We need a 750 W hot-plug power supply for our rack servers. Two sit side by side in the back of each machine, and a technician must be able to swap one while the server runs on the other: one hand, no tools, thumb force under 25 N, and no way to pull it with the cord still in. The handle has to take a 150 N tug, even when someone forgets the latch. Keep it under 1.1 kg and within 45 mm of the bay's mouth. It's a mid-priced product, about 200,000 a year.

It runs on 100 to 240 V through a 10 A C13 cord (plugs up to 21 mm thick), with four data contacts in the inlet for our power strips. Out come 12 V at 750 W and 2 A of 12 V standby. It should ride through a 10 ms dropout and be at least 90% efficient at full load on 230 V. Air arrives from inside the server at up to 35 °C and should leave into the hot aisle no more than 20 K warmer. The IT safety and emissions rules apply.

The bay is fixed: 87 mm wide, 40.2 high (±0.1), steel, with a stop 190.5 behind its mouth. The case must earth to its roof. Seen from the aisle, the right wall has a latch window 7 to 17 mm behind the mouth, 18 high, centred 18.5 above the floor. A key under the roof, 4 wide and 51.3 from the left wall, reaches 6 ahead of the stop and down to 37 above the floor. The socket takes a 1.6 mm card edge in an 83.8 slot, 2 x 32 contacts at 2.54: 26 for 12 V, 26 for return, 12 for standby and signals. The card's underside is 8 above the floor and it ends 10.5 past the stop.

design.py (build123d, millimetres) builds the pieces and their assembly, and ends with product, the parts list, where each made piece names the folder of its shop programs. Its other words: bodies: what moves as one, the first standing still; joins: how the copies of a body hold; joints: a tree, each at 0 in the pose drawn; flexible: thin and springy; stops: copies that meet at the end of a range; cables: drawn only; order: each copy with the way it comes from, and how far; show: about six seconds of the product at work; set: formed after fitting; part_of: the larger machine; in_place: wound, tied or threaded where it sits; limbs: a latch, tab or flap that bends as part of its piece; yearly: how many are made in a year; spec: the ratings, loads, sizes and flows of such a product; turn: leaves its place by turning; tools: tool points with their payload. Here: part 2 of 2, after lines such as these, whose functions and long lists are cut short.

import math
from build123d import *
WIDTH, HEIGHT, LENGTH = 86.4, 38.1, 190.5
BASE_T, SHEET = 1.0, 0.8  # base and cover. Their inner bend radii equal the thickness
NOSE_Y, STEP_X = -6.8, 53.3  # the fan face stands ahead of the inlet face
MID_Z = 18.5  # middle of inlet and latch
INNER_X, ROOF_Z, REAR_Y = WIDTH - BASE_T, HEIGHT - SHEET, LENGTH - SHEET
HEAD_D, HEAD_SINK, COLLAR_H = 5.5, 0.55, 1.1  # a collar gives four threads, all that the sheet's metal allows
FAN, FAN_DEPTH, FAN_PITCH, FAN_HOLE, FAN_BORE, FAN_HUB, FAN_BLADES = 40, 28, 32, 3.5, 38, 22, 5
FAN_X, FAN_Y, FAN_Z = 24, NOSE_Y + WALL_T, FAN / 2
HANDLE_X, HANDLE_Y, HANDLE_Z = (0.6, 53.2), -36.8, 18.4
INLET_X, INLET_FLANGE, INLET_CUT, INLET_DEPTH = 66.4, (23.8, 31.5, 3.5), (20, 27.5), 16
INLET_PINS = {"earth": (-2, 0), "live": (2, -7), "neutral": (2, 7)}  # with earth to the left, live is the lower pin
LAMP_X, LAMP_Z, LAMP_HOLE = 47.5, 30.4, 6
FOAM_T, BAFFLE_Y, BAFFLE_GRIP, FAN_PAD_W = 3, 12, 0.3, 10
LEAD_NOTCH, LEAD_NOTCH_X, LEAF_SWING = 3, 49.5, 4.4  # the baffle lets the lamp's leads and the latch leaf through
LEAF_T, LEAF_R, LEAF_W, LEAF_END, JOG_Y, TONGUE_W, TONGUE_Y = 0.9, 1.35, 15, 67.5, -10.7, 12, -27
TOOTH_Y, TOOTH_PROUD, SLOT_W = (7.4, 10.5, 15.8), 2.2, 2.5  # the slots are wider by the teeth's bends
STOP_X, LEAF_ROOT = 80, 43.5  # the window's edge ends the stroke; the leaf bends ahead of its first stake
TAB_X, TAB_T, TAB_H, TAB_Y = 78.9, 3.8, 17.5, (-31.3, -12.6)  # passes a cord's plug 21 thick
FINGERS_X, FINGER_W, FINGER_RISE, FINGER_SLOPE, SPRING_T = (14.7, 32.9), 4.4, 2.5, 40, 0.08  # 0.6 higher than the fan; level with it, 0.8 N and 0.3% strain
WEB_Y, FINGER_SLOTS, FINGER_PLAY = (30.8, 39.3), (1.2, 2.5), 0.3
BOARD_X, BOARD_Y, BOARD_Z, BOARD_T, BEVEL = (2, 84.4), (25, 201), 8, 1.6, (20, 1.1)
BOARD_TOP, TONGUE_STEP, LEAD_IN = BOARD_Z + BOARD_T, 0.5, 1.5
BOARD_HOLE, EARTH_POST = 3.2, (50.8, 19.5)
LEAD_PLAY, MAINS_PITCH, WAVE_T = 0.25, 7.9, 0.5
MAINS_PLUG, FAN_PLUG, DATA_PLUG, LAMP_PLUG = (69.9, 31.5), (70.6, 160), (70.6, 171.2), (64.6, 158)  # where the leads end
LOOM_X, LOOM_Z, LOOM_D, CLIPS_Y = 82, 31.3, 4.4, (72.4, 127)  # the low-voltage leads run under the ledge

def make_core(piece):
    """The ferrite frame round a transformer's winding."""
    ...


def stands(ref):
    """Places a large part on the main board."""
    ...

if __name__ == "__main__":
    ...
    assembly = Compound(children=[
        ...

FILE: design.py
        stands("T2") * make_core("Standby transformer"),  # Standby core-1
    ])

STEEL = {"material": "galvanised steel DX51D", "finish": "zinc steel"}
GUARD = {"material": "mild steel S235", "finish": "nickel"}
FAN_UNIT = "fan 40 x 40 x 28 12 V 8 W 24 CFM 450 Pa, four-wire, ball bearings"
INLET_UNIT = "IEC appliance inlet C14, 10 A 250 V, snap-in, with four data contacts"

MAIN_UNIT, STANDBY_UNIT = "LLC transformer PQ32, 16:1:1, 100 uH, 750 W, loss 8 W", "flyback transformer 8:1 with an 18 V third winding, 12 V 2.5 A, loss 1 W"
FILM = {"material": "PC V0", "finish": "white plastic", "flexible": True}
FOAM = {"material": "foam", "finish": "black rubber"}  # closed-cell silicone foam, UL 94 V-0
CHOKE_UNITS = {"Filter": ("common-mode choke 2 x 4 mH 10 A", 19), "Boost": ("boost choke 600 uH, 300 uH at 12 A, 90 turns of 1.15 on a 27 mm powder ring core", 80), "Resonant": ("resonant choke 17 uH 6 A", 13)}
PACKAGE = {"material": "epoxy on copper", "finish": "black plastic"}  # losses at 230 V; at 100 V the sink takes 29 W and reaches 85 to 95 C, the junctions 120 to 130
LAMP_UNIT = "green LED 5 mm in a snap-in panel holder, with lead and plug"
copies = lambda name, count, first=1: [f"{name}-{k}" for k in range(first, first + count)]
put = lambda names, way, travel: {"put": names, "from": way, "travel": travel}
UP, DOWN, FRONT, BACK, LEFT, RIGHT = [0, 0, 1], [0, 0, -1], [0, -1, 0], [0, 1, 0], [-1, 0, 0], [1, 0, 0]
WOUND = [["Filter carrier-1", "Filter choke-1"], ["Filter carrier-2", "Filter choke-2"], ["Boost carrier-1", "Boost choke-1"], ["Resonant carrier-1", "Resonant choke-1"],
         ["Transformer-1", "Transformer core-1"], ["Standby transformer-1", "Standby core-1"]]
lead = lambda d, colour, *points: {"d": d, "finish": f"{colour} plastic", "through": [["case", list(at), way] for at, way in points]}
tab = lambda pole: ((INLET_X + INLET_PINS[pole][0], INLET_DEPTH + 6, MID_Z + INLET_PINS[pole][1]), BACK)
loom = lambda u, v: [((66, 24 + u, 34 + v), RIGHT), *[((LOOM_X - u, y, LOOM_Z + v), BACK) for y in (40, *CLIPS_Y, 152)]]
strand = lambda k: loom(1.15 * math.cos(k * math.pi / 3), 1.15 * math.sin(k * math.pi / 3))
STROKE = round(math.degrees(math.atan2(INNER_X - LEAF_T - STOP_X, LEAF_ROOT)), 1)

product = {
    "name": "750 W hot-plug server power supply",
    "yearly": 200000,
    "pieces": {
        "Base": {"folder": "base", **STEEL, "set": True},
        "Cover": {"folder": "cover", **STEEL},
        "Front wall": {"folder": "front_wall", **STEEL},
        "Latch leaf": {"folder": "latch_leaf", "material": "stainless steel 420", "finish": "stainless steel"},
        "Thumb tab": {"folder": "thumb_tab", "material": "PC-ABS V0", "finish": "#8c3a48 plastic"},
        "Handle": {"folder": "handle", "material": "PA6-GF30 V0", "finish": "black plastic"},
        "Earthing spring": {"folder": "earth_spring", "material": "phosphor bronze", "finish": "phosphor bronze", "flexible": True},
        "Main board": {"folder": "main_board", "material": "FR4", "finish": "green"},
        "Control card": {"folder": "control_card", "material": "FR4", "finish": "green"},
        "Long heat sink": {"folder": "long_sink", "material": "aluminium 6063-T6", "finish": "aluminium"},
        "Floor liner": {"folder": "floor_liner", **FILM},
        "Cover liner": {"folder": "cover_liner", **FILM},
        "Air baffle": {"folder": "air_baffle", **FOAM},
        "Fan pad": {"folder": "fan_pad", **FOAM},
        "Guard leg": {"folder": "guard_leg", **GUARD},
        "Outer guard ring": {"folder": "outer_ring", **GUARD},
        "Inner guard ring": {"folder": "inner_ring", **GUARD},
        "Handle screw": {"bought": "thread-forming screw for plastics 3 x 8, wafer head, cross recess", "material": "steel", "finish": "zinc steel", "grams": 0.5,
                         "threads": [{"male": True, "d": 3, "pitch": -1.3, "from": [0, 0, 0], "to": [0, 0, -8]}]},
        "Fan frame": {"bought": FAN_UNIT, "material": "pbt, glass-filled", "finish": "black plastic", "grams": 30},
        "Fan rotor": {"bought": FAN_UNIT, "material": "pbt, glass-filled", "finish": "black plastic", "grams": 18},
        "Fan screw": {"bought": "TAPPING 3.9x13"},
        "Inlet": {"bought": INLET_UNIT, "material": "pa6 V0", "finish": "#1668c4 plastic", "grams": 8},
        "Inlet earth pin": {"bought": INLET_UNIT, "material": "brass", "finish": "nickel", "grams": 1.3},
        "Inlet mains pin": {"bought": INLET_UNIT, "material": "brass", "finish": "nickel", "grams": 1.1},
        "Inlet data contact": {"bought": INLET_UNIT, "material": "brass", "finish": "gold", "grams": 0.02},
        "Lamp holder": {"bought": LAMP_UNIT, "material": "pa6 V0", "finish": "black plastic", "grams": 0.1},
        "Lamp": {"bought": LAMP_UNIT, "material": "epoxy", "finish": "#1f5a35 plastic", "grams": 0.3},
        **{name: {"bought": "thin-head countersunk screw M3x4, cross recess, with locking patch", "material": "steel", "finish": "zinc steel", "grams": 0.25,
                  "threads": [{"male": True, "d": 3, "pitch": 0.5, "from": [0, 0, -HEAD_SINK], "to": [0, 0, -4]}]} for name in ("Cover screw", "Floor screw")},
        "Standoff": {"bought": "STANDOFF M3x8"},
        **{name: {"bought": "ISO7045 M3x8"} for name in ("Board screw", "Sink screw", "Package screw", "Earth screw")},
        "Earth terminal": {"bought": "crimp ring terminal M3, bare, 0.5-1.5 mm2", "material": "copper, tinned", "finish": "tin", "grams": 0.42},
        "Lock washer": {"bought": "toothed lock washer M3, DIN 6797 A", "material": "spring steel", "finish": "zinc steel", "grams": 0.05},
        "Wave washer": {"bought": "DIN137 M3"},
        "Fuse": {"bought": "ceramic fuse 5 x 20, T12.5A H 250 V, leaded and sleeved", "material": "ceramic", "finish": "black plastic", "grams": 1.4},
        "Capacitor bed": {"bought": "neutral-cure adhesive for electronics, V0", "material": "silicone adhesive", "finish": "white plastic", "grams": 1},
        "Card header": {"bought": "right-angle pin header 2.54, 16 of 18 ways", "material": "brass pins in pa6 V0", "finish": "black plastic", "grams": 1.5},
        "Thermal pad": {"bought": "phase-change thermal pad 0.1, 4 W/mK, adhesive on one side", "material": "filled wax on foil", "finish": "grey plastic", "grams": 0.4},
        "Wire clip": {"bought": "self-adhesive wire clip for 4.4 mm", "material": "pa6 V0", "finish": "white plastic", "grams": 0.15},
        "MOSFET": {"bought": "MOSFET 600 V 60 mOhm TO-220F, loss 4 W", **PACKAGE, "grams": 2},
        "Boost diode": {"bought": "silicon carbide diode 650 V 8 A TO-220F, loss 3 W", **PACKAGE, "grams": 2},
        "Rectifier": {"bought": "bridge rectifier 800 V 25 A GBU, loss 7 W", **PACKAGE, "grams": 4},
        **{f"{kind} choke": {"bought": unit, "material": "copper on a ring core", "finish": "copper", "grams": grams} for kind, (unit, grams) in CHOKE_UNITS.items()},
        **{f"{kind} carrier": {"bought": unit, "material": "pbt, glass-filled", "finish": "black plastic", "grams": 1} for kind, (unit, _) in CHOKE_UNITS.items()},
        "Bulk capacitor": {"bought": "electrolytic capacitor 390 uF 450 V 105 C 5000 h, high ripple, 25 x 50", "material": "aluminium can", "finish": "#1c2440 plastic", "grams": 40},
        "Transformer": {"bought": MAIN_UNIT, "material": "copper, taped", "finish": "yellow plastic", "grams": 58},
        "Transformer core": {"bought": MAIN_UNIT, "material": "ferrite", "finish": "dark grey plastic", "grams": 30},
        "Standby transformer": {"bought": STANDBY_UNIT, "material": "copper, taped", "finish": "yellow plastic", "grams": 10},
        "Standby core": {"bought": STANDBY_UNIT, "material": "ferrite", "finish": "dark grey plastic", "grams": 7},
    },
    "bodies": {"case": [], "rotor": ["Fan rotor-1"]},

    "joins": [["Base-1", "Front wall-1", "stake"], ["Base-1", "Latch leaf-1", "stake"], ["Thumb tab-1", "Latch leaf-1", "press"],
              ["Inlet-1", "Front wall-1", "snap"], ["Lamp holder-1", "Front wall-1", "snap"],
              *[[spring, "Cover-1", "snap"] for spring in copies("Earthing spring", 2)],
              ["Thermal pad-1", "Long heat sink-1", "glue"], *[[clip, "Floor liner-1", "glue"] for clip in copies("Wire clip", 2)],
              ["Capacitor bed-1", "Main board-1", "glue"], ["Capacitor bed-1", "Bulk capacitor-1", "glue"], ["Boost carrier-1", "Main board-1", "glue"],
              ["Floor liner-1", "Base-1", "glue"], ["Cover liner-1", "Cover-1", "glue"],  # by strips of transfer tape
              ["Fan pad-1", "Fan frame-1", "glue"], ["Air baffle-1", "Inlet-1", "press"],  # the pad is self-adhesive; the baffle is stretched over the inlet
              ["Control card-1", "Card header-1", "solder"],
              *[[part, "Main board-1", "solder"] for part in [unit[0] for unit in WOUND] + copies("MOSFET", 3) + ["Boost diode-1", "Rectifier-1", "Card header-1", "Bulk capacitor-1", "Fuse-1"]],
              *[[leg, ring, "weld"] for leg in copies("Guard leg", 2) for ring in ("Outer guard ring-1", "Inner guard ring-1")],  # cross-wire resistance welds
              *[[standoff, "Base-1", "press"] for standoff in copies("Standoff", 7)]],  # self-clinched
    "joints": [{"name": "fan", "type": "hinge", "on": "case", "moves": "rotor", "at": [FAN_X, FAN_Y, FAN_Z], "axis": [0, 1, 0]}],
    # The leaf bends in a curve, which draws the teeth in 2.9 and moves the tab 8.7; it is turned about its root
    "limbs": [{"name": "latch", "of": "Latch leaf-1", "box": [[70, TAB_Y[0], 0], [95, LEAF_ROOT, HEIGHT]], "at": [INNER_X - LEAF_T / 2, LEAF_ROOT, MID_Z],
               "axis": [0, 0, -1], "range": [0, STROKE], "with": ["Thumb tab-1"]}],
    "stops": [{"joint": "latch", "at": 0, "between": ["latch", "Base-1"]}, {"joint": "latch", "at": STROKE, "between": ["latch", "Front wall-1"]}],
    # Fan, lamp and data leads share a sleeve of reinforced insulation over the mains side; sleeve and plugs are left out
    "cables": [
        lead(2.4, "brown", tab("live"), ((MAINS_PLUG[0] + 3, 25, BOARD_TOP + 11), UP), ((*MAINS_PLUG, BOARD_TOP + 9), DOWN)),
        lead(2.4, "blue", tab("neutral"), ((MAINS_PLUG[0] - MAINS_PITCH, MAINS_PLUG[1], BOARD_TOP + 9), DOWN)),
        lead(2.4, "green and yellow", tab("earth"), ((63.5, 25.5, 14.5), DOWN), ((EARTH_POST[0] + 9, EARTH_POST[1], BOARD_Z + 1.65), LEFT)),
        *[lead(1.1, colour, ((FAN_X + FAN / 2, BAFFLE_Y + FOAM_T + 1.5, 22 + 1.2 * k), RIGHT), *strand(k), ((FAN_PLUG[0], FAN_PLUG[1] + 2 * k - 3, BOARD_TOP + 6), DOWN))
          for k, colour in enumerate(("black", "red", "yellow", "blue"))],
        *[lead(1.1, colour, ((LAMP_X + side, NOSE_Y + 9, LAMP_Z), BACK), ((LEAD_NOTCH_X + 0.6 * side, BAFFLE_Y + FOAM_T / 2, ROOF_Z - LEAD_NOTCH / 2), BACK), *strand(k), ((LAMP_PLUG[0], LAMP_PLUG[1] + side, BOARD_TOP + 6), DOWN))
          for k, side, colour in ((4, -1, "green"), (5, 1, "black"))],
        lead(1.2, "grey", ((INLET_X - 7, INLET_DEPTH, MID_Z + 9), BACK), *loom(0, 0), ((*DATA_PLUG, BOARD_TOP + 6), DOWN)),
    ],
    "order": [
        {"put": ["Base-1"]},
        put(copies("Standoff", 7), DOWN, 10),
        {"put": ["Latch leaf-1"], "path": [[-15, 0, 0], [0, 0, 40]]},
        {"put": ["Front wall-1"], "path": [[-1.3, 0, 0], [0, 0, 1.1], [-10, 0, 0], [0, 0, 45]]},  # staked while the inlet's window is empty
        put(["Floor screw-1"], DOWN, 8),
        put(["Lamp holder-1", "Lamp-1"], FRONT, 15),
        {"group": "fan", "steps": [{"put": ["Fan frame-1", "Fan rotor-1"]}, put(["Fan pad-1"], LEFT, 5)]},
        put(["@fan"], UP, 45),
        {"group": "guard", "steps": [{"put": ["Outer guard ring-1", "Inner guard ring-1"]}, put(copies("Guard leg", 2), FRONT, 10)]},
        put(["@guard"], FRONT, 20),
        put(copies("Fan screw", 4), FRONT, 15),
        put(["Handle-1"], FRONT, 20),
        put(["Handle screw-2"], BACK, 12), put(["Handle screw-1"], LEFT, 10),  # the right one with a PH1 blade of 200, through the empty case
        {**put(["Air baffle-1"], UP, 45),  # lowered aslant through the ledge's gap, and swung square about its edge on the fan
         "turn": {"at": [FAN_X + FAN / 2, BAFFLE_Y + FOAM_T, MID_Z], "axis": UP, "angle": 18}},
        put(["Inlet-1", "Inlet earth pin-1", *copies("Inlet mains pin", 2), *copies("Inlet data contact", 4)], FRONT, 60),
        put(["Thumb tab-1"], FRONT, 20),
        put(["Earth terminal-1"], UP, 35), put(["Lock washer-1"], UP, 35), put(["Earth screw-1"], UP, 40),
        {"put": ["Floor liner-1"], "path": [[0, 0, 7.2], [-10, 0, 0], [0, 0, 40]]},
        {"group": "board", "steps": [
            {"put": ["Main board-1"]},
            {"group": "sink", "steps": [{"put": ["Long heat sink-1"]}, put(["Thermal pad-1"], RIGHT, 5), put([*copies("MOSFET", 3), "Boost diode-1", "Rectifier-1"], RIGHT, 10),
                                        put(copies("Wave washer", 5), RIGHT, 5), put(copies("Package screw", 5), RIGHT, 12)]},
            put(["@sink"], UP, 30),
            put(copies("Wave washer", 4, 6), DOWN, 5), put(copies("Sink screw", 4), DOWN, 12),
            {"group": "card", "steps": [{"put": ["Control card-1"]}, put(["Card header-1"], RIGHT, 6)]},
            put(["@card"], UP, 30),
            {"put": ["Capacitor bed-1"], "in_place": "poured"}, put(["Bulk capacitor-1", "Fuse-1"], UP, 30),
            *[put(unit, UP, 30) for unit in WOUND]]},
        {"put": ["@board"], "path": [[0, 0, 3.3], [0, 170, 0]]},  # slid in from the rear, over the standoffs
        put(copies("Wave washer", 6, 10), UP, 30), put(copies("Board screw", 6), UP, 40),
        {"put": copies("Wire clip", 2), "path": [[-2, 0, 0], [0, 0, 1.5], [-7, 0, 0], [0, 0, 12]]},
        {"group": "lid", "steps": [{"put": ["Cover-1"]},
                                   {"put": copies("Earthing spring", 2), "path": [[0, 0, 0.55], [0, 4, 4.8]],  # the deep hook goes in steeply; swung down, the rear end snaps in
                                    "turn": {"at": [0, WEB_Y[0] - FINGER_SLOTS[0] / 2, HEIGHT - SHEET / 2], "axis": RIGHT, "angle": 50}},
                                   put(["Cover liner-1"], DOWN, 45)]},
        put(["@lid"], UP, 45),
        put(copies("Cover screw", 4), UP, 8),
        put(copies("Cover screw", 2, 5), LEFT, 8),
    ],
    "show": [{"light": True, "seconds": 0.5}, {"move": {"fan": 1800}, "seconds": 3, "steady": True}, {"move": {"latch": STROKE}, "seconds": 1.2}, {"move": {"latch": 0}, "seconds": 0.8}],
    "part_of": "rack server",
    "spec": {"size": [WIDTH + TOOTH_PROUD, BOARD_Y[1] - HANDLE_Y, HEIGHT + FINGER_RISE], "grams": 900, "volts": 230, "watts": 750,  # it takes 100 to 240 V and gives out 750 W
             "mates": [["Inlet-1", "C14"], ["Fan frame-1", "fan 40"]],
             "swap": {"pull": FRONT, "grip": "Handle-1", "release": "latch", "tools": False},
             "air": {"in": BACK, "watts": 90, "rise": 15, "inlet": 35},  # the loss at 100 V; 70 at 230 V
             "loads": [{"on": "Handle-1", "newtons": 150, "way": FRONT}]},
}
